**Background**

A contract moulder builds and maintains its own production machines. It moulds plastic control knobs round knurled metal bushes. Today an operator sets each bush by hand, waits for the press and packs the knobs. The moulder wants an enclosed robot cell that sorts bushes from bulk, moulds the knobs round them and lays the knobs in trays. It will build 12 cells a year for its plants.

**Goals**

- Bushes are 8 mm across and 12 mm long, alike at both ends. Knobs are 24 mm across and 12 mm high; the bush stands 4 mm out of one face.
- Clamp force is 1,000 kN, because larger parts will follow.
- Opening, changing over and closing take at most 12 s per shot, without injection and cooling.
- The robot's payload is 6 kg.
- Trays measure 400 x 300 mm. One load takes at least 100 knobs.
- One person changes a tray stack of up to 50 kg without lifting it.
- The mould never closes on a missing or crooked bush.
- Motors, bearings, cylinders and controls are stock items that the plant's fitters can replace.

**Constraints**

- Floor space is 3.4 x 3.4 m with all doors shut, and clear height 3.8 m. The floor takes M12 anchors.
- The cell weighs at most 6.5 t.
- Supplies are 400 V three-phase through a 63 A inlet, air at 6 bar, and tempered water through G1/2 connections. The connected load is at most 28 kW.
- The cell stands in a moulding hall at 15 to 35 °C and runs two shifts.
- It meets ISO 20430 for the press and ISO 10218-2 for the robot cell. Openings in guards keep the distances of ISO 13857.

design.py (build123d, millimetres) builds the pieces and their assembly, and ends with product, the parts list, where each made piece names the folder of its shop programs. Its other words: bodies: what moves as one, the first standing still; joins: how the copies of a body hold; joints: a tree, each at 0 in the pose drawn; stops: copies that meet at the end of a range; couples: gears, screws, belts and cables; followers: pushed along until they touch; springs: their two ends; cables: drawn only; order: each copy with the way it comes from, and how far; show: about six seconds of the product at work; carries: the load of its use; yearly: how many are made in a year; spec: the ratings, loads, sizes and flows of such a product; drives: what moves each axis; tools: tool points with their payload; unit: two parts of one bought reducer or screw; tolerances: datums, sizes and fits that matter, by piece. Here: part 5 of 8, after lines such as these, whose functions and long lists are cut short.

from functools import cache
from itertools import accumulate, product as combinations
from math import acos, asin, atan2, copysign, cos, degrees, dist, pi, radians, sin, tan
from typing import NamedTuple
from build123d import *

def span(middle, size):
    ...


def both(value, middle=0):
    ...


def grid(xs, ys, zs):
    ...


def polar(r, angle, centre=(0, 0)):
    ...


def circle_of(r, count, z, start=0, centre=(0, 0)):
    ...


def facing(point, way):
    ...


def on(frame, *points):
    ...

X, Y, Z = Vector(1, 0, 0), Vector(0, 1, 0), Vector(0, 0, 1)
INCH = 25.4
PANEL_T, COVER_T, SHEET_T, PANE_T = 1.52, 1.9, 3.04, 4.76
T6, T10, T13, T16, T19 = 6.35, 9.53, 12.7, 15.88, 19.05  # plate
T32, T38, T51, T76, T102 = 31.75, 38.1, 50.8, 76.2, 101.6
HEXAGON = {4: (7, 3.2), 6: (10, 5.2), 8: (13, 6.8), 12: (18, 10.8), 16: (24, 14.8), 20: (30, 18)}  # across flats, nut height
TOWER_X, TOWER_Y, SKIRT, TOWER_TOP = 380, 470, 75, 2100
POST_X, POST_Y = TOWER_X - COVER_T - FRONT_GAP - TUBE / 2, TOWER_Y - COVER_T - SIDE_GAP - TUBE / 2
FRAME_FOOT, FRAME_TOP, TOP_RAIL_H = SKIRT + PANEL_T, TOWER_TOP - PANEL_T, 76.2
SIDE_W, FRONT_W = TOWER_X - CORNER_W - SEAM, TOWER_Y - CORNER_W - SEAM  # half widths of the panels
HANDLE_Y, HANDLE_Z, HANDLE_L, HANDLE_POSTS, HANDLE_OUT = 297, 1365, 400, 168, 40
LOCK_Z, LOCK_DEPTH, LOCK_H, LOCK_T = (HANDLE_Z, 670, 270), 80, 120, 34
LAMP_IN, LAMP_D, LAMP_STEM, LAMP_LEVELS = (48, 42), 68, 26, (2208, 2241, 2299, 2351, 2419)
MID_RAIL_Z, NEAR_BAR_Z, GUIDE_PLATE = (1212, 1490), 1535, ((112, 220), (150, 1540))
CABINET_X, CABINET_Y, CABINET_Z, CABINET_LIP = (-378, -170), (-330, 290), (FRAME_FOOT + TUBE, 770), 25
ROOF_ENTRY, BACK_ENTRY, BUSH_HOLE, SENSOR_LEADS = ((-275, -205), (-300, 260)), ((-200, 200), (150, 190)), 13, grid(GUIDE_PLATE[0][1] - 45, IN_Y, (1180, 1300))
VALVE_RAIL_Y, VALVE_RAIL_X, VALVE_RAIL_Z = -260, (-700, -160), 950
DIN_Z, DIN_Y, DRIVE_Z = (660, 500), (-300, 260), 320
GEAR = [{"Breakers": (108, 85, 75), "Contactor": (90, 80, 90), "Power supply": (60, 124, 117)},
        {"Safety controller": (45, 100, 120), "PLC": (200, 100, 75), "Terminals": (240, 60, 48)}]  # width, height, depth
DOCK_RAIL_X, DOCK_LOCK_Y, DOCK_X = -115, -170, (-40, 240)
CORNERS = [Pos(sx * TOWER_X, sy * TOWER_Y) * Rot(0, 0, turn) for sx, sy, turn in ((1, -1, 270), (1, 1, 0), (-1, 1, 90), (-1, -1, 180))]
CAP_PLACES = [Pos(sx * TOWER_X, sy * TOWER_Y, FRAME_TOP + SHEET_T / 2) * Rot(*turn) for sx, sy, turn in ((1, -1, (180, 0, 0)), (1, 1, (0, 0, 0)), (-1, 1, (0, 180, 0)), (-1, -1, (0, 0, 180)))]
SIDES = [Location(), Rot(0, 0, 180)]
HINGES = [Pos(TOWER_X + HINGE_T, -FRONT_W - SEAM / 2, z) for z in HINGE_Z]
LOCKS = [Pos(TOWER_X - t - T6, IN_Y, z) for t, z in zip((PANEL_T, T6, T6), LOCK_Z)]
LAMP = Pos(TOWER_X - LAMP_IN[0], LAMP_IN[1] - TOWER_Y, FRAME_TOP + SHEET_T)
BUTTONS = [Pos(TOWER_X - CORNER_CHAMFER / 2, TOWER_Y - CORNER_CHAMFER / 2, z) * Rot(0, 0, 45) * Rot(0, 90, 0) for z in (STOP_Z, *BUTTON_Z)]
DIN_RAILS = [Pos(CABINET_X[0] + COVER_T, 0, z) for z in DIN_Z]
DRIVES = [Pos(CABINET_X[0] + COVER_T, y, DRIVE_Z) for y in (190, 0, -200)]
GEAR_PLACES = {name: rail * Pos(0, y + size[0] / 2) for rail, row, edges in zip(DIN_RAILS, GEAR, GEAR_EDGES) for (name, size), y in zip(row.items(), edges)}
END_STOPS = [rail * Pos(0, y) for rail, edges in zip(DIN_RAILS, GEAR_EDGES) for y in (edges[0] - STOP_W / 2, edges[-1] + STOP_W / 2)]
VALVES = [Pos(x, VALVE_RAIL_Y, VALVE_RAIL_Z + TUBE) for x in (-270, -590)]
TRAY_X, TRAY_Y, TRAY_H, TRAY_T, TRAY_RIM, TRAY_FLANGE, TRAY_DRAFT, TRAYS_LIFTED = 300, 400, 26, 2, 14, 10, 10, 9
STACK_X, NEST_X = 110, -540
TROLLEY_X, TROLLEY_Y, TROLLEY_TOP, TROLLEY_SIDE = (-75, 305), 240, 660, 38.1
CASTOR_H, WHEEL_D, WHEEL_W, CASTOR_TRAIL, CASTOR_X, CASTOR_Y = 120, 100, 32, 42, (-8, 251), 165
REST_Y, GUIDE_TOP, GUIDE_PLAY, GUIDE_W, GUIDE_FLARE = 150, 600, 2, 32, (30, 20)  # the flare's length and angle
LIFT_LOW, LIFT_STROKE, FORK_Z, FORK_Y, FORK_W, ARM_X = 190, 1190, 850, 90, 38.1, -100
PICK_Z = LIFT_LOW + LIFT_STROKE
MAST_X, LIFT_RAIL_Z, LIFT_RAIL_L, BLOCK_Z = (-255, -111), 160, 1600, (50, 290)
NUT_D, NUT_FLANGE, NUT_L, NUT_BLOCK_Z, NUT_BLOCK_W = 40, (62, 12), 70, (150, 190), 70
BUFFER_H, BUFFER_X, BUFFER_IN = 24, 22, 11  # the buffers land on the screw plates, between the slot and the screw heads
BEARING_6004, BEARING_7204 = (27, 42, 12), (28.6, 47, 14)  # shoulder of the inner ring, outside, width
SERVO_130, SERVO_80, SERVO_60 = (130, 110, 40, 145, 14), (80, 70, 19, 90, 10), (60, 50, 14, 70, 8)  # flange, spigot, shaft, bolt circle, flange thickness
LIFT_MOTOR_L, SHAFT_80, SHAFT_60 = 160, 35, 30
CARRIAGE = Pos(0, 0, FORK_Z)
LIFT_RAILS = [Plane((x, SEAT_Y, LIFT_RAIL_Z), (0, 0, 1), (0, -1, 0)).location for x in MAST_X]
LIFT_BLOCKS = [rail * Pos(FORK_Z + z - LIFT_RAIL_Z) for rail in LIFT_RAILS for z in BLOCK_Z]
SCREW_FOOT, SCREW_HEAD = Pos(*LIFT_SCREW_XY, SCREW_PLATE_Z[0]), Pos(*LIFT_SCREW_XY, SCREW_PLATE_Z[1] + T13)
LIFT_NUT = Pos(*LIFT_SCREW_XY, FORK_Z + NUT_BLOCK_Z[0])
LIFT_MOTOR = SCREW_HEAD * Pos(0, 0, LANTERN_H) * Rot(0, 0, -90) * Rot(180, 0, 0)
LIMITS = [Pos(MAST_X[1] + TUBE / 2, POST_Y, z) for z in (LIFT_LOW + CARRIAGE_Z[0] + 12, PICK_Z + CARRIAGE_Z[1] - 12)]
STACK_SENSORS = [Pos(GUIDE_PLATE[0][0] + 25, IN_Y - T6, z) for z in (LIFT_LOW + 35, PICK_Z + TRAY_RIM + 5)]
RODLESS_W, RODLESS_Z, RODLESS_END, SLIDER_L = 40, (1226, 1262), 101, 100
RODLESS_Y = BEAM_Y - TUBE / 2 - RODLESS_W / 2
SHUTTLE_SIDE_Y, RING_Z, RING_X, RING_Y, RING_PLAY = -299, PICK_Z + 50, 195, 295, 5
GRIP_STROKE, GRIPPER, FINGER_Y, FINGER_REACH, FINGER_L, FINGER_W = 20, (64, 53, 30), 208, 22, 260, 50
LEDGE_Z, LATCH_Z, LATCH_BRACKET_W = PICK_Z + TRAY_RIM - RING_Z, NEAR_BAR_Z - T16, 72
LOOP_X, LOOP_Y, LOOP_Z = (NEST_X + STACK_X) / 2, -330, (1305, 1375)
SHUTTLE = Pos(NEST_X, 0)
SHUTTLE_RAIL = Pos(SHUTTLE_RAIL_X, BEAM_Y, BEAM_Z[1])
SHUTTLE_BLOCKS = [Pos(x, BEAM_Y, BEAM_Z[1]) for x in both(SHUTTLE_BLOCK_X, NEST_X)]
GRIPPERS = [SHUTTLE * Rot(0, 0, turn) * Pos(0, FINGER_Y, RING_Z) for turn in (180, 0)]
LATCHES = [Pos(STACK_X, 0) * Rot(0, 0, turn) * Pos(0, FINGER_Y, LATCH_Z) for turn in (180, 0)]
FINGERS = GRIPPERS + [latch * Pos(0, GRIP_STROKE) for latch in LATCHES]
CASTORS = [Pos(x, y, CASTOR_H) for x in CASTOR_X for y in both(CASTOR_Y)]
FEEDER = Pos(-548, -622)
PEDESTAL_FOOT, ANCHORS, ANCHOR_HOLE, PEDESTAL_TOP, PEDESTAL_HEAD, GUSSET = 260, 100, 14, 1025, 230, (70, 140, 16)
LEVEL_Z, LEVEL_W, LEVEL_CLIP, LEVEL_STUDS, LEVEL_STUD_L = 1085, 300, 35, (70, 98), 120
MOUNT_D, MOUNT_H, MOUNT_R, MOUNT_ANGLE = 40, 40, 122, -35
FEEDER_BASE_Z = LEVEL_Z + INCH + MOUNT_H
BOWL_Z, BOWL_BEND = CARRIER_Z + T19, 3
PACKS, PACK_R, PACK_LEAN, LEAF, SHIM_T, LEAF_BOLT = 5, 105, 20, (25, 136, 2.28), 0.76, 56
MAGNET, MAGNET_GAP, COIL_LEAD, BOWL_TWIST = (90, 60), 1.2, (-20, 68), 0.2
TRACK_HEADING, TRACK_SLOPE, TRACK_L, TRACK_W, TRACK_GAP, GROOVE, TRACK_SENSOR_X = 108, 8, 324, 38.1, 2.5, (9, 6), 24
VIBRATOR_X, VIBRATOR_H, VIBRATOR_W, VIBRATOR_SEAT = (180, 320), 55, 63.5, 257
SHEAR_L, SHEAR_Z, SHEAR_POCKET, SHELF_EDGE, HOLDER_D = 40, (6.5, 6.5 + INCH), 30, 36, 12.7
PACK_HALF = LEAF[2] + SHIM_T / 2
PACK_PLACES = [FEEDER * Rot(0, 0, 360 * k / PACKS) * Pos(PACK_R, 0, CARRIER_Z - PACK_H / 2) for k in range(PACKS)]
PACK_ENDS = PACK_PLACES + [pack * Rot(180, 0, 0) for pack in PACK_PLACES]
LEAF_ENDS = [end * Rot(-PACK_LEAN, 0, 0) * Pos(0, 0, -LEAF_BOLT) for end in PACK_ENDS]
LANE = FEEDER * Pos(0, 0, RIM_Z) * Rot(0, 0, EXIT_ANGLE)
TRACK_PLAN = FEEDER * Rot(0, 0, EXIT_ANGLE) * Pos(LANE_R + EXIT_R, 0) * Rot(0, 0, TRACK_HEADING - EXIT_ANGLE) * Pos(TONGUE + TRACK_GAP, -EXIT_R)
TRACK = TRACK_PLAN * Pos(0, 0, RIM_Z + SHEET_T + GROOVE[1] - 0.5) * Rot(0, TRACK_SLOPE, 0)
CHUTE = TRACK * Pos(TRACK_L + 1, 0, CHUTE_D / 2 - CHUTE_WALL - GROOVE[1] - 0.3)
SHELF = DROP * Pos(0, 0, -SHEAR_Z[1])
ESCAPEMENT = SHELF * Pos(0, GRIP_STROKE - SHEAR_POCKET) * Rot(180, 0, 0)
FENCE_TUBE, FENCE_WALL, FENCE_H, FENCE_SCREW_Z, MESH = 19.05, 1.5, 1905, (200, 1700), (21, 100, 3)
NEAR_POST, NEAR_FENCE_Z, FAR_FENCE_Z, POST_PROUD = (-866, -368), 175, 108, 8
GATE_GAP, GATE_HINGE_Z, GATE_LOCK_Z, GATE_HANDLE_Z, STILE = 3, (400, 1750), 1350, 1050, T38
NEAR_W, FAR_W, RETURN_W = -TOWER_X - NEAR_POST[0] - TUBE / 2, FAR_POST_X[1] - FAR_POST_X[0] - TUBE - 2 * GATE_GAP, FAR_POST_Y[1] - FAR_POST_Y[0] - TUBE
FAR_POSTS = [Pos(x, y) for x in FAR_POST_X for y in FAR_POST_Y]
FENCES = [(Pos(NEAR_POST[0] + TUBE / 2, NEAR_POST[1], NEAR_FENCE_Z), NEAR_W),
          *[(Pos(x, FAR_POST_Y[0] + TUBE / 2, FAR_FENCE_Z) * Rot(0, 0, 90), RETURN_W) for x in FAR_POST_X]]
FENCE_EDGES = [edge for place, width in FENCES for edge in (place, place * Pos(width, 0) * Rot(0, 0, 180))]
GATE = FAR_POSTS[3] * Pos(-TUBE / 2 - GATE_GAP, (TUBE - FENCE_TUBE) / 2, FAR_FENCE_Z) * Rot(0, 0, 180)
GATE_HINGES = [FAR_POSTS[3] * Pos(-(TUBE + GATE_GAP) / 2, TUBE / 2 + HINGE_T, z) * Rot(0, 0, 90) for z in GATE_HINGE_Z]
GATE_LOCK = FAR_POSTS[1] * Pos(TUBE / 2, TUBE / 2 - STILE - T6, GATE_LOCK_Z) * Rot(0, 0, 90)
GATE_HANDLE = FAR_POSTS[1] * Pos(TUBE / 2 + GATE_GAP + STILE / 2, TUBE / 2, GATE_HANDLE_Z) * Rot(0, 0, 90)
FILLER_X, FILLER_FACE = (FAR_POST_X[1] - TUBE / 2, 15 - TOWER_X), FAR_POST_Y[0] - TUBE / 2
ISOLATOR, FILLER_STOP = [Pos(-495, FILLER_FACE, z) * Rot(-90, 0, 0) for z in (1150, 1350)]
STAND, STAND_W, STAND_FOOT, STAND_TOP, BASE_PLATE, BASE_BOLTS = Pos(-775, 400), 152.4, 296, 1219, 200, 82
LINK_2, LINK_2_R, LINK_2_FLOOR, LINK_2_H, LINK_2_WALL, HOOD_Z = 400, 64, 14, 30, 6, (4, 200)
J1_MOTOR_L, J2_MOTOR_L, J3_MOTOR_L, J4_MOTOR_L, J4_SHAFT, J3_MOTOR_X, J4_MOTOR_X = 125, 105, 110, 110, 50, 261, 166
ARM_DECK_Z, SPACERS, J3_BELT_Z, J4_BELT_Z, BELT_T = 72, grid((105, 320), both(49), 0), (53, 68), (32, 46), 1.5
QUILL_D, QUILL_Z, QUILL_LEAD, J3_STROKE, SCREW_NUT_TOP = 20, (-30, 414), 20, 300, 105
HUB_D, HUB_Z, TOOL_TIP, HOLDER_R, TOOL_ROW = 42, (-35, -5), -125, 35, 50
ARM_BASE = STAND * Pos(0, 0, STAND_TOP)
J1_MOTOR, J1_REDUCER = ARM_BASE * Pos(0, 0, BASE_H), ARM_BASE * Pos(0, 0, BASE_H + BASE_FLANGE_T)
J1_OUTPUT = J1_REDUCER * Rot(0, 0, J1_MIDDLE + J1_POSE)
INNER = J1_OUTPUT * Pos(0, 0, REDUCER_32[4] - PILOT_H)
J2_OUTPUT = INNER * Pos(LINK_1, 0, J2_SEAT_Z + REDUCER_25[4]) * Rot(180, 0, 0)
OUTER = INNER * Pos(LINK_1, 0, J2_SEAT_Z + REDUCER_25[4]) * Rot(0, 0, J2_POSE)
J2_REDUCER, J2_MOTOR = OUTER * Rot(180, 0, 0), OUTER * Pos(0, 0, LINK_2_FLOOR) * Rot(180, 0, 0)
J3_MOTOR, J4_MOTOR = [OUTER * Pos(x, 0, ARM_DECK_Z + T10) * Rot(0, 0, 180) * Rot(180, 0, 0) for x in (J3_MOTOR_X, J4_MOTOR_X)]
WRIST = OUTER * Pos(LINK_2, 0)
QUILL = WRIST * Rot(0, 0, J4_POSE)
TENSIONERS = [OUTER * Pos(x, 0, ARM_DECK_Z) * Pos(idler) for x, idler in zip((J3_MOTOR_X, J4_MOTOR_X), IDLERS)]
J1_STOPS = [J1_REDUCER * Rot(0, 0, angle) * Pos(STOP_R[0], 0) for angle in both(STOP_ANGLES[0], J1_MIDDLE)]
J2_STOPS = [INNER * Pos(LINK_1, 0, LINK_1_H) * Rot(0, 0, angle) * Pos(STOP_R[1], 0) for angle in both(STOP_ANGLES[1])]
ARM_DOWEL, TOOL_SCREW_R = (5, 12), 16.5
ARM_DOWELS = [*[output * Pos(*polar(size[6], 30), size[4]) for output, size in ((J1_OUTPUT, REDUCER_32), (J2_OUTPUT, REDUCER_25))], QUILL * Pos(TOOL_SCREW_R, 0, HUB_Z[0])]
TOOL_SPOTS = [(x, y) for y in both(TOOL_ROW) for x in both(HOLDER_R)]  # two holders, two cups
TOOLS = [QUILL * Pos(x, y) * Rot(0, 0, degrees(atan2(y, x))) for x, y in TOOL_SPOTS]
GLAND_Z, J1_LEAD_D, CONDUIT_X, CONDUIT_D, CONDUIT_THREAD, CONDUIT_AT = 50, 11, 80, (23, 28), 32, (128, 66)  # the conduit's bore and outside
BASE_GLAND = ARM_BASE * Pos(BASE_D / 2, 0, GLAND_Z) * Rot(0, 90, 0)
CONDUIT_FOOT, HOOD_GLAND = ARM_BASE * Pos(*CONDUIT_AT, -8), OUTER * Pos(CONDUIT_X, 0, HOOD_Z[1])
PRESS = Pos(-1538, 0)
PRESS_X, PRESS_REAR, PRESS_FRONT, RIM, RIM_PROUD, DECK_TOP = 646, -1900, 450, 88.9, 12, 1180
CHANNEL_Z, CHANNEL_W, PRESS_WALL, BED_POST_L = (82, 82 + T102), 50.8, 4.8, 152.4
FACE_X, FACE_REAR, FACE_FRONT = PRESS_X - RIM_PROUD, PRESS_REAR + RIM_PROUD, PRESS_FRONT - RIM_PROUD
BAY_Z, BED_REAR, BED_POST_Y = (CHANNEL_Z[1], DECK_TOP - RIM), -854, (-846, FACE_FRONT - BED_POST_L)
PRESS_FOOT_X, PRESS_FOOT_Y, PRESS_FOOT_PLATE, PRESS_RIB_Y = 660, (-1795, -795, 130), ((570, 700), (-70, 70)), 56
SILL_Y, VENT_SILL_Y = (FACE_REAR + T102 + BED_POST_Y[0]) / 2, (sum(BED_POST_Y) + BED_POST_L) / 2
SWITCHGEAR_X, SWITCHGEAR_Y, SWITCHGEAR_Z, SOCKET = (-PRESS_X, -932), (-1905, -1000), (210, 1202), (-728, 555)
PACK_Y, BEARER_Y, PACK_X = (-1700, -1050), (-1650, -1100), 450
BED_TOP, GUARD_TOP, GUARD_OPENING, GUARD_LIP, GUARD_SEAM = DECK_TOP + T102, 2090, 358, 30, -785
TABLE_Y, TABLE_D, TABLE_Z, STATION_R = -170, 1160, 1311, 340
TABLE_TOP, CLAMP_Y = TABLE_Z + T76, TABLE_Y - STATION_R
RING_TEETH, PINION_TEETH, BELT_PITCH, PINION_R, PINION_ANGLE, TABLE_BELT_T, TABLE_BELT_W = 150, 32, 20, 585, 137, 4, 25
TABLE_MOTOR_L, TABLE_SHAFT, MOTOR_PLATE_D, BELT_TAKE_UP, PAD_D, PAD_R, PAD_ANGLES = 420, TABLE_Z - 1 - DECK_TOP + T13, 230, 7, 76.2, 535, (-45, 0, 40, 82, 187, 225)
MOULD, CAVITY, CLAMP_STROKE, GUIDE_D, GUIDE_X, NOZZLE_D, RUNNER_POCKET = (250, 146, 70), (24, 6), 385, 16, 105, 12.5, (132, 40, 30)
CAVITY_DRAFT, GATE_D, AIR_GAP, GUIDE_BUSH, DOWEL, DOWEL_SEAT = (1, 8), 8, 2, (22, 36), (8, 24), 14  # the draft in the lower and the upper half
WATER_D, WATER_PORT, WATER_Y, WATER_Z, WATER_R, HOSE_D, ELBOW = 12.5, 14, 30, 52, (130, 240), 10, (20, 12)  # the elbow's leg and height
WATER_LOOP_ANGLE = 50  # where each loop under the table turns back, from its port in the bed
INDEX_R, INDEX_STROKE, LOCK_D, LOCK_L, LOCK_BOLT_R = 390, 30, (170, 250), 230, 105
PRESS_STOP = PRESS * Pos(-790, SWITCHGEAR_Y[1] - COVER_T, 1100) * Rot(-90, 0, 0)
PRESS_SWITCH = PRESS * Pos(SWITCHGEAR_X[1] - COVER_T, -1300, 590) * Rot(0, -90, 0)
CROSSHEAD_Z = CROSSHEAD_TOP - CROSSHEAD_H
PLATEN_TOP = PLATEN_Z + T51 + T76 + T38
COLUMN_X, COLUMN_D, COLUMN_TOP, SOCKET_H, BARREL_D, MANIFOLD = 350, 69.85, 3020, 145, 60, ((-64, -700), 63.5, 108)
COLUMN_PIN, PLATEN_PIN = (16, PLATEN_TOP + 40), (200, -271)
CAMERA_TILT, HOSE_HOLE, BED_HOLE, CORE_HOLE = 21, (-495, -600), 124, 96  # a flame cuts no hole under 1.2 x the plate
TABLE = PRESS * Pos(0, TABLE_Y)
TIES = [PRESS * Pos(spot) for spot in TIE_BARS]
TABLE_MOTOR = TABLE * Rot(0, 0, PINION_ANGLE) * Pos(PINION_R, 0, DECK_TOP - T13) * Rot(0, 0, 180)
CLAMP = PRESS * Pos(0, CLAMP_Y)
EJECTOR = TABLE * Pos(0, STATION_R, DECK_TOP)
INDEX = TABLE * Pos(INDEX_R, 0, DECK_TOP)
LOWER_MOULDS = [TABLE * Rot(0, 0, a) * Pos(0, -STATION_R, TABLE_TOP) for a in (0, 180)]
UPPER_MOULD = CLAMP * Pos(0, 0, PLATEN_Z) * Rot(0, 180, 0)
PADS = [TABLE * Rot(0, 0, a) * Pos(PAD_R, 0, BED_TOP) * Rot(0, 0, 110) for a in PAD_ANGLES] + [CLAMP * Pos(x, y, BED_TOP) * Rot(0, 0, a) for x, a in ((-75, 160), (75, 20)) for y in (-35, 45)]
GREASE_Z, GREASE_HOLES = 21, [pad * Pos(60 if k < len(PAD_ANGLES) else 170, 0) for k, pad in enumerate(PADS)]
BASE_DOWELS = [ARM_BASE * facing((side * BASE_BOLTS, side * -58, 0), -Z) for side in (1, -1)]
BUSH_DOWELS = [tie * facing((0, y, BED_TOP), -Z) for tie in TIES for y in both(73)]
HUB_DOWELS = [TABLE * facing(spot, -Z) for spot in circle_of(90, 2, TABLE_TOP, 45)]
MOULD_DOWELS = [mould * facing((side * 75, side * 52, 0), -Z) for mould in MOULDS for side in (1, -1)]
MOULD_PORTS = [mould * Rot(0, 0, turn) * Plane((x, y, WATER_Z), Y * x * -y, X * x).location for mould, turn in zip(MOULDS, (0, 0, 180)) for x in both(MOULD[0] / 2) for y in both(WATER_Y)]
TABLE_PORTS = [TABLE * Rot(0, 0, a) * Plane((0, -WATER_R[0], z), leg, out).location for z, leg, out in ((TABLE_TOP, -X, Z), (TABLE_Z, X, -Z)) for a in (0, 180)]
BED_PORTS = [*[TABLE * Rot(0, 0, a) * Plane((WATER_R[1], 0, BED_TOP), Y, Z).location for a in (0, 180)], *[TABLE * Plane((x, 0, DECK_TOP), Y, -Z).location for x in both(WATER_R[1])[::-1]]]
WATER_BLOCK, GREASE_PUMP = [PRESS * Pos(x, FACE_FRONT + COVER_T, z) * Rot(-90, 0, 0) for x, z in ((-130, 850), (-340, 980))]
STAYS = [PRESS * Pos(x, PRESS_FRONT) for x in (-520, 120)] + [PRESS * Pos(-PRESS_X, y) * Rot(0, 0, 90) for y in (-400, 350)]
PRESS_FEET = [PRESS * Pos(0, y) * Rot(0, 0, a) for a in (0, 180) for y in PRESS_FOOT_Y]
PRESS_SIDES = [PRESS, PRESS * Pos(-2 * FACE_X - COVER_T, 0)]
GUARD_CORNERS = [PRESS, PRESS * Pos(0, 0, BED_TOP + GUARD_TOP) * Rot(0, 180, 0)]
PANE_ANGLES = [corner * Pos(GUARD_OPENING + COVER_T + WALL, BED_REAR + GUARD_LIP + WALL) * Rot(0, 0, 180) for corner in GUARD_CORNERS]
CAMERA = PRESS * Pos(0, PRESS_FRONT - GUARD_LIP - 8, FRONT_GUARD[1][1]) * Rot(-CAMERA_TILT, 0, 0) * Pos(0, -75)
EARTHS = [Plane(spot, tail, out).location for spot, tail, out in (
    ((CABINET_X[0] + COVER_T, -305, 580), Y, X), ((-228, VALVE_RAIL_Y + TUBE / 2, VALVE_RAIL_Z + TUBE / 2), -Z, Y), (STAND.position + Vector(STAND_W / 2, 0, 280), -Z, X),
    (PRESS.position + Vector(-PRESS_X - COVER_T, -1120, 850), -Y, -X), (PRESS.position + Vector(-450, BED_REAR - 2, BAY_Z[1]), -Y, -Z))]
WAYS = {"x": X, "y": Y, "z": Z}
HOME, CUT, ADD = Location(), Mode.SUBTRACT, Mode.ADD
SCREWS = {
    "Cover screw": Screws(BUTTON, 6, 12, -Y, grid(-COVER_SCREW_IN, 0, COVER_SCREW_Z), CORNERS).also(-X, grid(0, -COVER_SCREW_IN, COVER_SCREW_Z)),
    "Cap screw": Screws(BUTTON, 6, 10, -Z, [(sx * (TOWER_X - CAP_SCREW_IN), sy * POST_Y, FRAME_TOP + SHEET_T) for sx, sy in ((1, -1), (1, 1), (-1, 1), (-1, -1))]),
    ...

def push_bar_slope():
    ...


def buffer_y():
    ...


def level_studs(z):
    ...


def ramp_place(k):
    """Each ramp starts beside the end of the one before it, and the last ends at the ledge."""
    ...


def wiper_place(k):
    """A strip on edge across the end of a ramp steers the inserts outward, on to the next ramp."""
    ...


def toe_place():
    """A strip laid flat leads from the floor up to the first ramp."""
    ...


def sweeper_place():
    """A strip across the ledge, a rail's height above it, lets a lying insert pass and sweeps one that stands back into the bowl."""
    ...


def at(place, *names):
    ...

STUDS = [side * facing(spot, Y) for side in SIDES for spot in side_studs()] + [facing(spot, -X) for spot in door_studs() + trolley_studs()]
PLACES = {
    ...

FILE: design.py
    "Hinge cover": CORNERS[:1],
    "Button cover": CORNERS[1:2],
    "Plain cover": CORNERS[2:3],
    "Fence cover": CORNERS[3:],
    "Lamp cap": CAP_PLACES[:1],
    "Corner cap": CAP_PLACES[1:],
    "Side panel": SIDES,
    "Panel stiffener": [side * Pos(x, PANEL_T - TOWER_Y) * Rot(0, 0, a) for side in SIDES for x, a in zip(both(SIDE_W - 2), (0, 90))],
    "Side pane": SIDES,
    "Pane stud": STUDS,
    "Pane nut": [stud * Pos(0, 0, PANEL_T + PANE_T) for stud in STUDS] + [seat * Pos(0, 0, -PANE_T - COVER_T) * Rot(180, 0, 0) for seat in SCREWS["Canopy screw"].seats()],
    "Hinge leaf": HINGES + GATE_HINGES,
    "Door leaf": HINGES + GATE_HINGES,
    "Handle": [HOME, GATE_HANDLE * Pos(-TOWER_X, -HANDLE_Y, -HANDLE_Z)],
    "Handle post": [facing((TOWER_X, HANDLE_Y, z), X) for z in both(HANDLE_POSTS, HANDLE_Z)] + [GATE_HANDLE * facing((0, 0, z), X) for z in both(HANDLE_POSTS)],
    "Guard lock": [*LOCKS, GATE_LOCK],
    "Lock plate": [LOCKS[0], GATE_LOCK],
    "Lower lock plate": LOCKS[1:],
    **at(LAMP, "Lamp base", "Green lamp", "Yellow lamp", "Red lamp"),
    "Stop button": [BUTTONS[0], FILLER_STOP, PRESS_STOP],
    "Push button": BUTTONS[1:],
    "Button ring": [*BUTTONS, FILLER_STOP, PRESS_STOP, PRESS_SWITCH],
    "Switch handle": [PRESS_SWITCH],
    "Cabinet side": [Pos(0, CABINET_Y[0] + COVER_T), Pos(0, CABINET_Y[1] - 2 * COVER_T)],
    "Top hat rail": DIN_RAILS,
    **{name: [place] for name, place in GEAR_PLACES.items()},
    "End stop": END_STOPS,
    "Cabinet nut": [facing((CABINET_X[0], seat.position.Y, seat.position.Z), -X) for name in ("Top hat screw", "Drive screw") for seat in SCREWS[name].seats()],
    "Earth tag": EARTHS,
    "Lift drive": DRIVES[:1],
    "Arm drive": DRIVES[1:2],
    "Feeder controller": DRIVES[2:],
    "Valve terminal": VALVES[:1],
    "Air unit": VALVES[1:],
    **at(HOME, "Near bar", "Valve rail", "Guide plate", "Front panel", "Back panel", "Door", "Door pane", "Lower door", "Cabinet shell", "Cabinet lid", "Roof grommet", "Back grommet"),
    "Cable bush": [*[facing(spot, Y) for spot in SENSOR_LEADS], LAMP * facing((0, 0, -SHEET_T), -Z), OUTER * Pos(LINK_2 - 45, 0, HOOD_Z[1]),
                   QUILL * facing((0, 0, HUB_Z[0] - T6), -Z), PRESS * facing((0, PRESS_FRONT + PANE_T, (CAMERA * Pos(0, 0, SHEET_T + 90)).position.Z), Y)],
    "Tray": [Pos(STACK_X, 0, FORK_Z + k * TRAY_H) * Rot(0, 0, 180 * k) for k in range(TRAYS_LIFTED)] + [Pos(NEST_X, 0, PICK_Z) * Rot(0, 0, 180)],
    "Trolley side": [Pos(0, y) for y in both(TROLLEY_Y - TROLLEY_SIDE / 2)],
    "Trolley end": [Pos(TROLLEY_X[0] + INCH / 2), Pos(TROLLEY_X[1] - INCH / 2)],
    "Castor plate": [Pos(x, 0) for x in CASTOR_X],
    "Stack rest": [Pos(0, y) for y in both(REST_Y)],
    "Stack guide": [Pos(STACK_X + sx * (TRAY_X / 2 + GUIDE_PLAY + 3), sy * (TRAY_Y / 2 + GUIDE_PLAY + 3)) * Rot(0, 0, turn) for sx, sy, turn in ((-1, -1, 0), (1, -1, 90), (1, 1, 180), (-1, 1, 270))],
    "Trolley post": [Pos(TROLLEY_X[1] - INCH / 2, y) for y in both(TROLLEY_Y - INCH / 2)],
    "Push arm": [Pos(TROLLEY_X[1] - INCH / 2, y, TROLLEY_TOP) * Rot(0, degrees(push_bar_slope()), 0) for y in both(TROLLEY_Y - INCH / 2)],
    "Push bar": [Pos(TROLLEY_X[1] - INCH / 2, 0, TROLLEY_TOP) * Rot(0, degrees(push_bar_slope()), 0)],
    "Fixed castor": CASTORS[:2],
    "Swivel castor": CASTORS[2:],
    "Dock bracket": SCREWS["Dock guide screw"].frames,
    "Dock guide": SCREWS["Dock guide screw"].frames,
    "Mast upright": [Pos(x, 0) for x in MAST_X],
    "Rail seat": LIFT_RAILS,
    "Lift rail": LIFT_RAILS,
    "Lift block": LIFT_BLOCKS,
    "Screw plate": [SCREW_FOOT * Pos(0, 0, T13), SCREW_HEAD],
    **at(SCREW_HEAD, "Lantern", "Ball screw"),
    **{name: [SCREW_HEAD * Pos(0, 0, k * BEARING_7204[2]) for k in (0, 1)] for name in ("Thrust outer ring", "Thrust inner ring")},
    **at(SCREW_FOOT * Pos(0, 0, -BEARING_6004[2] - 2), "Foot outer ring", "Foot inner ring"),
    "Foot block": [SCREW_FOOT],
    "Shaft nut": [SCREW_HEAD * Pos(0, 0, 2 * BEARING_7204[2])],
    "Coupling": [SCREW_HEAD * Pos(0, 0, 44)],
    **at(LIFT_MOTOR, "Lift motor", "Lift rotor"),
    **at(LIFT_NUT, "Ball nut", "Nut block"),
    "Buffer": [LIFT_NUT * facing((x, buffer_y(), z), way) for z, way in ((0, -Z), (NUT_BLOCK_Z[1] - NUT_BLOCK_Z[0], Z)) for x in both(BUFFER_X)],
    **at(CARRIAGE, "Carriage", "Lift arm"),
    "Fork": [CARRIAGE * Pos(0, y) for y in both(FORK_Y)],
    "Limit switch": LIMITS,
    "Stack sensor": STACK_SENSORS,
    "Shuttle rail": [SHUTTLE_RAIL],
    "Shuttle block": SHUTTLE_BLOCKS,
    **at(SHUTTLE, "Rodless slider", "Shuttle base", "Shuttle side", "Shuttle ring", "Nest leg", "Nest flange", "Nest plate"),
    "Gripper body": [*GRIPPERS, *LATCHES, ESCAPEMENT],
    "Gripper slide": [*FINGERS, ESCAPEMENT],
    "Finger bar": FINGERS,
    **at(HOME, "Near latch bracket", "Far latch bracket", "Dock plate", "Trolley front", "Trolley pane", "Dock rail", "Dock lock", "Shuttle beam", "Chain guide", "Rodless barrel", "Nest beam"),
    **at(FEEDER, "Pedestal foot", "Pedestal", "Pedestal head", "Level plate", "Feeder base", "Feeder magnet", "Armature", "Gap shim", "Bowl carrier", "Drive cover"),
    "Gusset": [FEEDER * Rot(0, 0, a) * Pos(T102 / 2, 0, T16) for a in (0, 90, 180, 270)] + [STAND * Rot(0, 0, a) * Pos(STAND_W / 2, 0, T19) for a in (0, 90, 270)],
    "Level stud": [FEEDER * Pos(spot) for spot in level_studs(LEVEL_Z + 22)],
    "Level nut": [FEEDER * Pos(spot) for z in (PEDESTAL_TOP + T19, PEDESTAL_TOP - HEXAGON[12][1]) for spot in level_studs(z)],
    "Rubber mount": [FEEDER * Pos(spot) for spot in circle_of(MOUNT_R, 3, LEVEL_Z + INCH, MOUNT_ANGLE)],
    "Spring block": PACK_ENDS,
    "Spring leaf": [pack * Rot(-PACK_LEAN, 0, 0) * Pos(0, side * (LEAF[2] + SHIM_T) / 2) for side in (1, -1) for pack in PACK_PLACES],
    "Leaf spacer": LEAF_ENDS,
    "Leaf washer": [end * facing((0, -PACK_HALF, 0), -Y) for end in LEAF_ENDS],
    "Bowl": [FEEDER * Pos(0, 0, BOWL_Z)],
    "Bowl washer": [FEEDER * Pos(0, 0, BOWL_Z + COVER_T)],
    **{name: [ramp_place(k)] for k, name in enumerate(("Lower ramp", "Middle ramp", "Upper ramp"))},
    "Bowl strip": [toe_place(), wiper_place(0), wiper_place(1), sweeper_place()],
    **at(LANE, "Bowl ledge", "Outer rail", "Inner rail"),
    **at(TRACK, "Track", "Track sensor", "Track vibrator"),
    "Track stand": [TRACK_PLAN],
    "Chute": [CHUTE],
    **at(SHELF, "Shear shelf", "Chute bracket"),
    "Shear": [ESCAPEMENT],
    "Near post": [Pos(NEAR_POST)],
    "Far post": FAR_POSTS[:3],
    "Hinge post": FAR_POSTS[3:],
    **at(GATE, "Hinge stile", "Lock stile"),
    "Lock bracket": [GATE_LOCK],
    "Post foot": [Pos(NEAR_POST), *FAR_POSTS],
    "Fence upright": FENCE_EDGES,
    **{name: [place * Pos(0, 0, z) for place, _ in panels for z in (0, FENCE_H - FENCE_TUBE)] for name, panels in (("Near rail", FENCES[:1]), ("Far rail", [(GATE, FAR_W)]), ("Return rail", FENCES[1:]))},
    **{name: [place for place, _ in panels] for name, panels in (("Near mesh", FENCES[:1]), ("Return mesh", FENCES[1:]))},
    "Far mesh": [GATE * Pos(STILE, 0)],
    "Liner bar": [FENCES[0][0] * Pos(x, 0) for x in (0, NEAR_W - FENCE_TUBE)],
    "Fence liner": [FENCES[0][0]],
    "Fence filler": [HOME],
    "Isolator": [ISOLATOR],
    **at(STAND, "Stand foot", "Stand", "Bin shelf", "Reject bin"),
    "Conduit bracket": [CONDUIT_FOOT],
    **at(ARM_BASE, "Stand head", "Base foot", "Arm base"),
    "Gland": [BASE_GLAND],
    "Conduit fitting": [CONDUIT_FOOT, HOOD_GLAND],
    "Gland nut": [CONDUIT_FOOT * Pos(0, 0, -SHEET_T), HOOD_GLAND * Pos(0, 0, -PANEL_T)],
    "J1 stop": J1_STOPS,
    "J2 stop": J2_STOPS,
    "Arm dowel": [frame * Pos(0, 0, -ARM_DOWEL[1] / 2) for frame in ARM_DOWELS],
    **at(J1_MOTOR, "Base flange", "J1 motor", "J1 rotor"),
    **at(J1_REDUCER, "J1 reducer", "J1 wave generator"),
    "J1 flexspline": [J1_OUTPUT],
    **at(INNER, "Inner link", "Link lid"),
    "J2 flexspline": [J2_OUTPUT],
    **at(J2_REDUCER, "J2 reducer", "J2 wave generator"),
    **at(J2_MOTOR, "J2 motor", "J2 rotor"),
    **at(OUTER, "Outer link", "Arm deck", "Hood", "Hood top"),
    "Deck spacer": [OUTER * Pos(spot) for spot in SPACERS],
    **at(J3_MOTOR, "J3 motor", "J3 rotor"),
    **at(J4_MOTOR, "J4 motor", "J4 rotor"),
    **at(OUTER * Pos(J3_MOTOR_X, 0), "J3 motor pulley", "J3 belt"),
    **at(OUTER * Pos(J4_MOTOR_X, 0), "J4 motor pulley", "J4 belt"),
    "J3 tensioner": TENSIONERS[:1],
    "J4 tensioner": TENSIONERS[1:],
    **at(WRIST, "Spline ring", "Screw ring", "Screw nut", "J3 nut pulley", "J4 nut pulley"),
    **at(QUILL, "Spline nut", "Quill", "Tool hub", "Tool plate"),
    "Insert holder": TOOLS[:2],
    "Suction cup": TOOLS[2:],
    **{name: [PRESS * Pos(0, (PRESS_REAR + PRESS_FRONT) / 2) * Rot(0, 0, a) for a in (0, 180)] for name in ("Long channel", "End rim")},
    # The third is a cross member between the front mounts, which stand under no post
    "End channel": [*[PRESS * Pos(0, (PRESS_REAR + PRESS_FRONT) / 2) * Rot(0, 0, a) for a in (90, 270)], PRESS * Pos(0, PRESS_FOOT_Y[2] - (FACE_FRONT - FACE_REAR - CHANNEL_W) / 2) * Rot(0, 0, 90)],
    "Pack bearer": [PRESS * Pos(0, y) for y in BEARER_Y],
    "Press foot plate": PRESS_FEET,
    "Press rib": [foot * Pos(0, y) for foot in PRESS_FEET for y in both(PRESS_RIB_Y)],
    "Press mount": [foot * Pos(PRESS_FOOT_X, 0) for foot in PRESS_FEET],
    "Mount nut": [foot * Pos(PRESS_FOOT_X, 0, CHANNEL_Z[0] - T19 - 10) for foot in PRESS_FEET],
    **{name: [PRESS * Pos(0, y, z) * Rot(0, 0, a) * Pos(x, 0) for a in turns for z in (BAY_Z[0] + T38 / 2, BAY_Z[1] - T38 / 2)] for name, x, y, turns in (
        ("Side sill", FACE_X, SILL_Y, (0, 180)), ("Vent sill", FACE_X, VENT_SILL_Y, (0, 180)), ("Rear sill", 0, FACE_REAR, (270,)))},
    "Nut bar": [PRESS, PRESS * Pos(RIM - 2 * PRESS_X, 0)],
    "Side skin": PRESS_SIDES,
    "Vent skin": [PRESS * Pos(x, 0) for x in both(FACE_X - CHANNEL_W - COVER_T / 2)[::-1]],
    "Switchgear side": [PRESS * Pos(0, SWITCHGEAR_Y[1] - 2 * COVER_T)],
    **at(PRESS, "Rear post", "Far rear post", "Bed post", "Far bed post", "Front post", "Far front post", "Near rim", "Far rim", "Cross rim", "Press deck", "Deck lip", "Rear skin", "Hatch", "Front skin",
         "Switchgear shell", "Socket side", "Switchgear lid", "Press controller", "Mains socket", "Power pack", "Bed", "Platen face", "Platen core", "Platen back", "Manifold",
         "Near guard", "Far guard", "Guard post", "Guard door", "Front guard", "Camera bracket"),
    **at(PRESS, "Bulkhead", "Rear pane", "Sight pane", "Canopy"),
    **at(HOME, "Entry grommet", "Duct grommet"),
    "Bumper": [PRESS * facing((-PRESS_X, y, SWITCHGEAR_Z[0] + 50), -X) for _, y, _ in SCREWS["Switchgear screw"].spots],
    "Shell nut": [seat * Pos(0, 0, -COVER_T - HEXAGON[6][1]) for seat in [head * Pos(0, 0, -3) for head in SCREWS["Controller screw"].seats()] + [EARTHS[3], EARTHS[0]]
                  + [head * Pos(0, 0, -3) for head in SCREWS["Service screw"].seats()]],
    "Water block": [WATER_BLOCK],
    "Grease pump": [GREASE_PUMP],

    "Water elbow": MOULD_PORTS + TABLE_PORTS + BED_PORTS,
    "Dowel": [frame * Pos(0, 0, -DOWEL[1] / 2) for frame in BASE_DOWELS + BUSH_DOWELS + HUB_DOWELS + MOULD_DOWELS],
    "Rod lock": TIES[2:],
    "Tie bush": TIES,
    "Tie bar": TIES,
    "Tie nut": [tie * Pos(0, 0, PLATEN_TOP) for tie in TIES] + [tie * Pos(0, 0, CROSSHEAD_Z) * Rot(180, 0, 0) for tie in TIES],
    "Slide pad": PADS,
    **at(TABLE, "Table", "Table hub", "Hub liner", "Table collar", "Belt ring"),
    **at(INDEX, "Index cylinder", "Index pin"),
    "Table belt": [TABLE * Rot(0, 0, PINION_ANGLE)],
    **at(TABLE_MOTOR, "Table motor plate", "Table motor", "Table rotor", "Table pinion"),
    "Lower mould": LOWER_MOULDS,
    "Guide bush": [mould * Pos(x, 0, MOULD[2]) for mould in LOWER_MOULDS for x in both(GUIDE_X)] + [TABLE * facing((x, 0, TABLE_Z), -Z) for x in both(INDEX_R)],
    "Ejector plate": LOWER_MOULDS,
    "Ejector pin": [mould * Pos(x, 0) for mould in LOWER_MOULDS for x in both(HOLDER_R)],
    "Ejector spring": [mould * Pos(0, 0, T13) for mould in LOWER_MOULDS],
    **at(EJECTOR, "Ejector cylinder", "Ejector rod"),
    **at(UPPER_MOULD, "Upper mould", "Hot runner"),
    "Guide pin": [UPPER_MOULD * Pos(x, 0, MOULD[2] - 25) for x in both(GUIDE_X)],
    **at(CLAMP, "Clamp cylinder", "Clamp ram", "Crosshead core", "Injection unit"),
    "Crosshead": [CLAMP, CLAMP * Pos(0, 0, T38 + T76)],
    **{name: [CLAMP * Pos(x, 0) for x in both(COLUMN_X)] for name in ("Column socket", "Guide column", "Carriage rod")},
    "Column pin": [CLAMP * facing((x, -50, COLUMN_PIN[1]), Y) for x in both(COLUMN_X)],
    "Platen pin": [PRESS * Pos(*PLATEN_PIN, PLATEN_TOP - 12)],
    **{name: GUARD_CORNERS for name in ("Guard corner", "Corner post")},
    "Pane angle": PANE_ANGLES,
    "Guard stay": STAYS,
    "Stop nut": [PRESS * Pos(*SCREWS["Gate stop"].spots[0][:2], z) for z in (GUARD_TOP, GUARD_TOP - COVER_T - HEXAGON[8][1])],
    **at(CAMERA, "Camera", "Ring light"),
    **{name: screws.seats() for name, screws in SCREWS.items()},
}


# Wiring and piping
#
# Rail          Source                                  Feeds
# 400 V 63 A    Mains socket, Press controller          pump motor 30 A, heaters 6 A, table servo 6 A (18 A peak), tower feed; Switch handle works its main switch
# 400 V 16 A    tower feed, Isolator, Breakers          one phase each for Lift drive, Arm drive, and Feeder controller with Power supply
# 230 V         Contactor: two in series                Lift drive 4 A (13 A peak), Arm drive 9 A (25 A peak), Feeder controller 1 A
# 24 V 10 A     Power supply                            PLC, Safety controller, brakes 0.8 A, locks 1.3 A, valves 0.7 A, lamp, camera, sensors
# 6 bar         Air unit, Valve terminal                shuttle, two grippers, two latches, escapement; vacuum for each holder and each cup
# 210 bar       Power pack                              Clamp cylinder, Injection unit; at 70 bar its carriage, Ejector cylinder, Index cylinder, Rod lock
# Water 4 bar   Water block                             one circuit through bed, table and both lower moulds; one through the upper mould
# Grease        Grease pump                             a line to each Slide pad
#
# Load                                  Driver or input                 Cable
# Lift motor with brake; its encoder    Lift drive                      4 x 1.5 + 2 x 0.5 mm2; 3 shielded pairs
# J1 motor and encoder                  Arm drive                       hybrid lead of 11, 4 x 0.75 mm2 and 2 pairs
# J2, J3 with brake, J4, encoders       Arm drive                       three hybrid leads of 9, 4 x 0.5 mm2 and 2 pairs; with the four vacuum tubes they fill 54% of the conduit
# Table motor with brake; its encoder   Press controller                4 x 2.5 + 2 x 0.75 mm2; 3 shielded pairs
# Pump, valves, heaters, transducer     Press controller                4 x 6; 18 x 0.75; 12 x 1.5; 5 x 0.34 mm2
# Hot runner                            Injection unit's heater box     4 x 0.75 mm2 and thermocouples
# Rod lock's switch; Grease pump        Press controller                5 x 0.34 mm2 each
# Feeder magnet; Track vibrator         Feeder controller               3 x 1 mm2 each
# Limits, stack, track, reed switches   PLC inputs, by Terminals        M8 leads, 3 x 0.25 mm2
# Push buttons; signal lamp; valves     PLC inputs and outputs          4 x 0.34; 5 x 0.5; 18 x 0.25 mm2
# Camera with Ring light                PLC, Ethernet and trigger       hybrid lead
# Stop button, Guard lock, Dock lock    Safety controller, two channels 8 x 0.25 mm2; the press's Stop button by its controller and the interface cable
# The Safety controller has the drives brake to a stop, then drops both contactors and their safe torque off, so that the brakes fall in. It also dumps the air,
# and stops the press through the interface cable, which lets the Rod lock grip. Only then do the locks open.
# Green-yellow cores earth every motor; both cabinets, both frames and the stand have a wire each.
# Cables are tied to the frames, and lie in a duct on the floor; ties, duct and the leads of the cylinders' end switches in the press are not drawn

POWER, SIGNAL, SERVO, ENCODER, AIR, EARTH = "black rubber", "grey rubber", "orange rubber", "green rubber", "blue plastic", "#9fc131 plastic"
WATER, GREASE = "#5b7f9e plastic", "white plastic"
RISER_X, GAP_X, LANE_Y, DUCT_Z = -240, -347.5, 436, 170
PANEL_X, PANEL_TOP = PRESS.position.X - PRESS_X - 46, 870
DRIVE_FOOT, DRIVE_TOP = span(DRIVE_Z, 190)


def cable(d, finish, *legs):
    """Legs are corners, and the name of the body that holds the corners after it. Between two bodies the cable hangs free."""
    runs, through = [("frame", [])], []
    for leg in legs:
        runs.append((leg, [])) if isinstance(leg, str) else runs[-1][1].append(Vector(leg))
    for body, corners in runs:
        ways = [(b - a).normalized() for a, b in zip(corners, corners[1:])]
        stations = list(zip(corners[:1], ways[:1]))
        for corner, before, after in zip(corners[1:], ways, ways[1:]):
            setback = 3.2 * d * tan(radians(before.get_angle(after)) / 2)
            stations += [(corner - before * setback, before), (corner + after * setback, after)]
        through += [[body, [round(v, 2) for v in point], [round(v, 4) for v in way]] for point, way in stations + list(zip(corners[-1:], ways[-1:]))]
    return {"d": d, "finish": finish, "through": through}


def square(start, *moves):
    """Corners along the axes: each move names an axis and the coordinate that it runs to."""
    corners = [Vector(start)]
    for axis, to in zip(moves[::2], moves[1::2]):
        corners.append(corners[-1] + WAYS[axis] * (to - corners[-1].dot(WAYS[axis])))
    return corners


def gear_face(name, y=0):
    return (GEAR_PLACES[name] * Pos({**GEAR[0], **GEAR[1]}[name][2], y)).position


def field(k, *moves):
    """From the terminal strip up through the cabinet's roof."""
    return square(gear_face("Terminals", 114 - 9 * k), "x", RISER_X + 12, "z", 828 + 3.5 * k, *moves)


def far_lane(k, *moves):
    """On through the far corner cover, and along behind the mid rail."""
    return field(k, "x", GAP_X, "y", LANE_Y, "z", MID_RAIL_Z[0] + 4 + 4.5 * k, *moves)


def jumper(start, end, out):
    """A bundle of cores in the cabinet, from the face of one device to that of another."""
    return cable(4, POWER, start, (out, start.Y, start.Z), (out, end.Y, end.Z), end)


def drive_face(k, depth, y=0):
    return (DRIVES[k] * Pos(depth, y, 70)).position


def from_panel(y, z, *moves):
    """From the press's control panel through the port in its far skin."""
    return square((PANEL_X, y, PANEL_TOP), "z", z, *moves)


def to_conduit(k):
    """One of three leads, along the floor duct and up the stand into the conduit's foot."""
    x, y, z = on(CONDUIT_FOOT, (*polar(5.4, 120 * k), 2))[0]
    return cable(9, SERVO, *square((-260, 20 + 15 * k, DRIVE_FOOT), "z", DUCT_Z, "x", x, "y", y, "z", z))


def tool_tube(k):
    """Vacuum for one of the holders and cups, from the conduit down the hollow quill."""
    (x, y), out = polar(2.4, 90 * k + 45), dist(TOOL_SPOTS[k], (0, 0))
    z, face = (TOOL_TIP + 26, HOLDER_D / 2) if k < 2 else (TOOL_TIP + 55, 7)
    return cable(3, AIR, "outer link", *on(OUTER, (CONDUIT_X + x - 3, 6 + y, HOOD_Z[1]), (CONDUIT_X + x - 3, 6 + y, HOOD_Z[1] - 24), (CONDUIT_X + 20 + x, 44 + y, HOOD_Z[1] - 24 + x),
                                           (LINK_2 - 45 + x, 44 + y, HOOD_Z[1] - 24 + x), (LINK_2 - 45 + x, y, HOOD_Z[1] - 24 + x), (LINK_2 - 45 + x, y, QUILL_Z[1] - 20)),
                 "quill", *on(TOOLS[k], (2.7 - out, 0, QUILL_Z[1]), (2.7 - out, 0, z), (-face, 0, z)))


def hood_lead(*corners):
    x, y, _ = corners[0]
    return cable(9, SERVO, "outer link", *on(OUTER, (x, y, HOOD_Z[1] + 2), *corners))


def gripper_tube(k, *tail):
    """A twin tube to each finger's and latch's cylinder, with the lead of its switches, is drawn as one"""
    x, z = LOOP_X + 15 - 6 * k, 6 * k - 3
    return cable(4, AIR, *square((x, VALVE_RAIL_Y - 40, 1030), "y", -385, "z", LOOP_Z[0] + z, "y", LOOP_Y, "x", LOOP_X - 30),
                 "shuttle", *square((NEST_X + 20, LOOP_Y, LOOP_Z[1] - z), "x", NEST_X + 75, "y", -FINGER_Y - 54, *tail))


def over_platen(start, x, y, *moves):
    """Up through the bed and on to the platen; the span beside the platen bows as the clamp closes."""
    x, y = PRESS.position.X + HOSE_HOLE[0] + x, HOSE_HOLE[1] + y
    return (*start[:-1], *square(start[-1], "x", x, "y", y, "z", BED_TOP + 120), "clamp", *square((x - 45, y, PLATEN_TOP - 80), *moves))


def injector_line(d, finish, k, *start):
    x = CLAMP.position.X - 190 + 30 * k
    return cable(d, finish, *over_platen(start, 0, 24 * (k - 1), "z", PLATEN_TOP + 12, "y", CLAMP_Y + 290 + 22 * k, "x", x, "y", CLAMP_Y + 215),
                 "injector", (x, CLAMP_Y + 75, PLATEN_TOP + 20), (x, CLAMP_Y + 65, PLATEN_TOP + 20))


def outlet(port, out=0):
    """A point on the line of a water elbow's tube."""
    return (port * Pos(ELBOW[0] + out, 0, ELBOW[1])).position


def from_block(k, *moves):
    return square(on(WATER_BLOCK, (30 - 20 * k, 0, 0))[0], *moves)


def upper_water(k):
    """Flow or return of the upper mould: over the platen's edge, and back under it."""
    port = MOULD_PORTS[8 + k]
    y = outlet(port, 50).Y
    return cable(HOSE_D, WATER, *over_platen(from_block(2 + k, "y", 20 - 20 * k, "z", 760 - 20 * k, "y", -280 - 20 * k), 30 - 60 * k, 12, "z", PLATEN_TOP + 50 + 15 * k, "y", -340 + 20 * k, "z", outlet(port).Z,
                                             "x", CLAMP.position.X - 300 + 40 * k, "y", y, "x", outlet(port).X), outlet(port))


def table_loop(k):
    """Flow or return of the table: round its hub on two arcs, with a U of radius 55 between them. In the table's half turn the U rolls on by 63 degrees."""
    (inner, outer), fixed, turning = WATER_R, BED_PORTS[k], TABLE_PORTS[2 + k]
    hub, mouth = TABLE * Rot(0, 0, 180 * k) * Pos(0, 0, outlet(fixed).Z), Pos(ELBOW[0], 0, ELBOW[1])
    places = [("frame", fixed * mouth), ("frame", hub * Rot(0, 0, WATER_LOOP_ANGLE) * Pos(outer, 0) * Rot(0, 0, 90)),
              ("frame", hub * Rot(0, 0, WATER_LOOP_ANGLE) * Pos((outer + inner) / 2, (outer - inner) / 2) * Rot(0, 0, 180)),
              *[("table", hub * Rot(0, 0, WATER_LOOP_ANGLE - 45 * n) * Pos(inner, 0) * Rot(0, 0, -90)) for n in range(3)], ("table", turning * mouth * Rot(0, 0, 180))]
    return {"d": HOSE_D, "finish": WATER, "through": [[body, [round(v, 2) for v in place.position], [round(v, 4) for v in place.x_axis.direction]] for body, place in places]}


def grease_line(k):
    """From the pump along under the bed, and up through it to the side of a pad."""
    hole, start = GREASE_HOLES[k].position, on(GREASE_PUMP, (36 - 8 * k, 0, 0))[0]
    lane = max(hole.X, PRESS.position.X - 270 - 5 * k)
    return cable(4, GREASE, *square(start, "y", 395, "z", 1010 + 4.5 * k, "x", lane, "y", hole.Y, *("x", hole.X) * (lane > hole.X), "z", BED_TOP + GREASE_Z), *on(PADS[k], (PAD_D / 2 - 0.5, 0, GREASE_Z)))


def to_filler(d, finish, start, y, *tail):
    """Out of the back of the cabinet, and along the floor duct to the fence beside the tower."""
    return cable(d, finish, *square(start, "x", RISER_X + 50, "y", y, "z", DUCT_Z, *tail))


def floor_run(y, *moves):
    """From the floor under the press into the back of the cabinet."""
    return ("y", y, "x", -450, "z", DUCT_Z, "x", -190, *moves)


VALVES_X, VALVES_Y, VALVES_TOP = PRESS.position.X + 265, PACK_Y[1] - 30, 820
RAM_X, HOSE_X = CLAMP.position.X + 148, VALVES_X + 25
FEED_GLANDS, (GATE_PLUG, *LOCK_PLUGS) = on(ISOLATOR, *grid(both(22), 92, 30)), [on(lock, (-60, -17, -LOCK_H / 2 - 18))[0] for lock in (GATE_LOCK, *LOCKS)]
EARTH_TAILS = [on(tag, (50, 0, 2.7), (20, 0, 2.7)) for tag in EARTHS]
VIBRATOR_LEAD = on(TRACK, (VIBRATOR_X[1] - 30, -TRACK_W - 25, -45), (VIBRATOR_X[1] - 30, 1 - TRACK_W / 2, -45))
LIFT_SOCKET, J1_SOCKET = (LIFT_MOTOR * Pos(SERVO_80[0] / 2 + 14, 0, 23 - LIFT_MOTOR_L)).position, (J1_MOTOR * Pos(SERVO_80[0] / 2 + 7, 0, 6 - J1_MOTOR_L)).position
TRACK_LEAD, CAMERA_LEAD = on(TRACK, (175, 0, 22), (TRACK_SENSOR_X + 56, 0, 22)), on(CAMERA, (0, 0, SHEET_T + 55), (0, 0, SHEET_T + 90))
CABLES = [
    # Supply and interface
    cable(16, POWER, *square((PRESS.position.X + SOCKET[0], SWITCHGEAR_Y[0] + COVER_T, SOCKET[1]), "y", -1690)),
    cable(12, POWER, *square((-2280, -1230, 410), "z", 330, "y", -1114, "z", 6, "x", -1380, "y", 225, "x", FEED_GLANDS[0].X, "y", FEED_GLANDS[0].Y, "z", FEED_GLANDS[0].Z)),
    to_filler(12, POWER, gear_face("Breakers", -35), -120, "x", FEED_GLANDS[1].X, "z", 6, "y", FEED_GLANDS[1].Y, "z", FEED_GLANDS[1].Z),
    cable(9, SIGNAL, *square((-2250, -1230, 410), "z", 330, "y", -1123, "z", 4.5, "x", -1350, *floor_run(-150, "z", DIN_Z[1], "y", gear_face("Safety controller").Y, "x", gear_face("Safety controller").X))),
    to_filler(5, SIGNAL, gear_face("Terminals", -90), 130, "x", -430, "y", FILLER_FACE - 45, "x", FILLER_STOP.position.X, "z", FILLER_STOP.position.Z, "y", FILLER_FACE - 24),
    to_filler(5, SIGNAL, gear_face("Terminals", -98), 120, "x", -535, "z", 2.5, "y", 640, "x", GATE_PLUG.X, "y", GATE_PLUG.Y, "z", GATE_PLUG.Z),
    cable(5, SIGNAL, *square((PANEL_X, -1230, PANEL_TOP), "z", PRESS_STOP.position.Z, "x", PRESS_STOP.position.X, "y", PRESS_STOP.position.Y - 24)),
    # In the cabinet
    *[jumper(gear_face(a, 12), gear_face(b, -12), RISER_X) for a, b in (("Breakers", "Contactor"), ("Breakers", "Power supply"), ("Power supply", "PLC"),
                                                                       ("Power supply", "Safety controller"), ("Safety controller", "Contactor"), ("Safety controller", "Terminals"), ("PLC", "Terminals"))],
    *[jumper(gear_face(source, 20 - 20 * k), drive_face(k, depth, y), out) for k, depth in enumerate((165, 170, 130)) for source, y, out in (("Contactor", 15, -180), ("PLC", -15, -186))],
    # Tower
    *[cable(d, finish, *square((RISER_X, y, DRIVE_TOP), "z", z, "x", GAP_X, "y", 580 - y, "z", LIFT_SOCKET.Z + up, "y", 270, "x", LIFT_SOCKET.X, "y", LIFT_SOCKET.Y))
      for d, finish, y, z, up in ((9, SERVO, 185, 872, 8), (7, ENCODER, 200, 886, -8))],
    *[cable(4, SIGNAL, *far_lane(k, "x", MAST_X[1], "z", limit.position.Z, "x", limit.position.X + 7, "y", POST_Y + 18)) for k, limit in enumerate(LIMITS)],
    *[cable(4, SIGNAL, *far_lane(k, "x", x, "z", z, "y", sensor.position.Y - 10, "z", sensor.position.Z, "x", sensor.position.X + 11))
      for k, (x, _, z), sensor in zip((2, 3), SENSOR_LEADS, STACK_SENSORS)],
    *[cable(5, SIGNAL, *far_lane(k, "x", x, "z", plug.Z - under, "y", plug.Y, "x", plug.X, "z", plug.Z)) for k, x, under, plug in zip((4, 5, 17), (268, 268, 260), (90, 40, 40), LOCK_PLUGS)],
    *[cable(4, SIGNAL, *far_lane(k, "x", 340 - 6 * k, "z", button.position.Z, "x", 331)) for k, button in enumerate(BUTTONS, 6)],
    cable(6, SIGNAL, *field(10, "x", GAP_X, "y", LAMP.position.Y, "z", FRAME_TOP - TOP_RAIL_H / 2, "x", LAMP.position.X, "z", LAMP_LEVELS[0])),
    cable(7, SIGNAL, *field(11, "y", -170, "z", 1030, "y", VALVE_RAIL_Y + 40)),
    cable(5, SIGNAL, *field(12, "x", VALVES[1].position.X, "y", -180, "z", VALVES[1].position.Z + 45, "y", VALVE_RAIL_Y + 37)),
    cable(4, SIGNAL, *field(13, "y", RODLESS_Y - 7, "z", RODLESS_Z[0])),
    cable(4, SIGNAL, *field(14, "y", DOCK_LOCK_Y, "x", -159, "z", CABINET_Z[0] + 12, "x", DOCK_RAIL_X - 20)),
    cable(8, AIR, *square((VALVES[1].position.X + 75, VALVE_RAIL_Y, 1035), "x", VALVES[0].position.X - 80)),
    *[cable(4, AIR, *square((x, VALVE_RAIL_Y - 40, 1030), "y", -POST_Y, "z", z, "x", turn, "y", latch.position.Y + copysign(54, latch.position.Y), "x", STACK_X + GRIPPER[0] / 2))
      for latch, x, z, turn in zip(LATCHES, (-225, -232), (LATCH_Z - 18, LATCH_Z - 11), (200, 278))],
    *[cable(6, AIR, *square((x, VALVE_RAIL_Y - 40, 1030), "y", RODLESS_Y - 7, "z", 1190, "x", end, "z", RODLESS_Z[0])) for x, end in ((-275, NEST_X - 85), (-255, STACK_X + 85))],
    gripper_tube(0, "z", RING_Z - 15, "x", NEST_X + GRIPPER[0] / 2),
    gripper_tube(1, "x", NEST_X + 175, "z", RING_Z - 12, "y", FINGER_Y + 54, "x", NEST_X + GRIPPER[0] / 2),
    cable(4, AIR, *square((-335, VALVE_RAIL_Y + 40, 1030), "y", -130, "x", -705, "z", SHELF.position.Z + 15), *on(ESCAPEMENT, (0, GRIP_STROKE + GRIPPER[1] + 8, -15))),
    # Earths
    cable(4, EARTH, *square(gear_face("Terminals", -114), "x", RISER_X - 12, "y", -250, "z", EARTH_TAILS[0][0].Z, "x", EARTH_TAILS[0][0].X), EARTH_TAILS[0][1]),
    cable(4, EARTH, *field(16, "y", EARTH_TAILS[1][0].Y), EARTH_TAILS[1][1]),
    cable(4, EARTH, *square(gear_face("Terminals", -106), "x", RISER_X + 45, "z", DUCT_Z + 8, "y", 100, "x", -560, "y", EARTH_TAILS[2][0].Y, "z", 215, "x", EARTH_TAILS[2][0].X), EARTH_TAILS[2][1]),
    cable(4, EARTH, (EARTH_TAILS[3][0].X, -1200, EARTH_TAILS[3][0].Z), EARTH_TAILS[3][1]),
    cable(4, EARTH, *from_panel(-1330, 945, "x", EARTH_TAILS[4][0].X, "y", -950, "z", EARTH_TAILS[4][0].Z), EARTH_TAILS[4][1]),
    # Feeder; the coil's lead passes through the mesh under the liner, and the sensor's above the track
    cable(6, POWER, *square((-250, VIBRATOR_LEAD[0].Y, DRIVE_TOP), "z", 880, "x", VIBRATOR_LEAD[0].X), *VIBRATOR_LEAD),
    cable(7, POWER, *square((-255, -190, DRIVE_TOP), "z", 890, "x", FEEDER.position.X + COIL_LEAD[0], "y", -330, "z", FEEDER_BASE_Z - 17, "y", FEEDER.position.Y + COIL_LEAD[1], "z", 1250, "y", FEEDER.position.Y + 44)),
    cable(4, SIGNAL, *field(15, "x", -715, "y", -200, "z", 1125, "y", TRACK_LEAD[0].Y, "z", TRACK_LEAD[0].Z), *TRACK_LEAD),
    # Arm; the four vacuum tubes run to the conduit in one sheath
    cable(J1_LEAD_D, SERVO, *square((-260, 75, DRIVE_FOOT), "z", DUCT_Z, "x", -490, "y", STAND.position.Y, "x", STAND.position.X + 155, "z", BASE_GLAND.position.Z, "x", J1_SOCKET.X), J1_SOCKET),
    *[to_conduit(k) for k in range(3)],
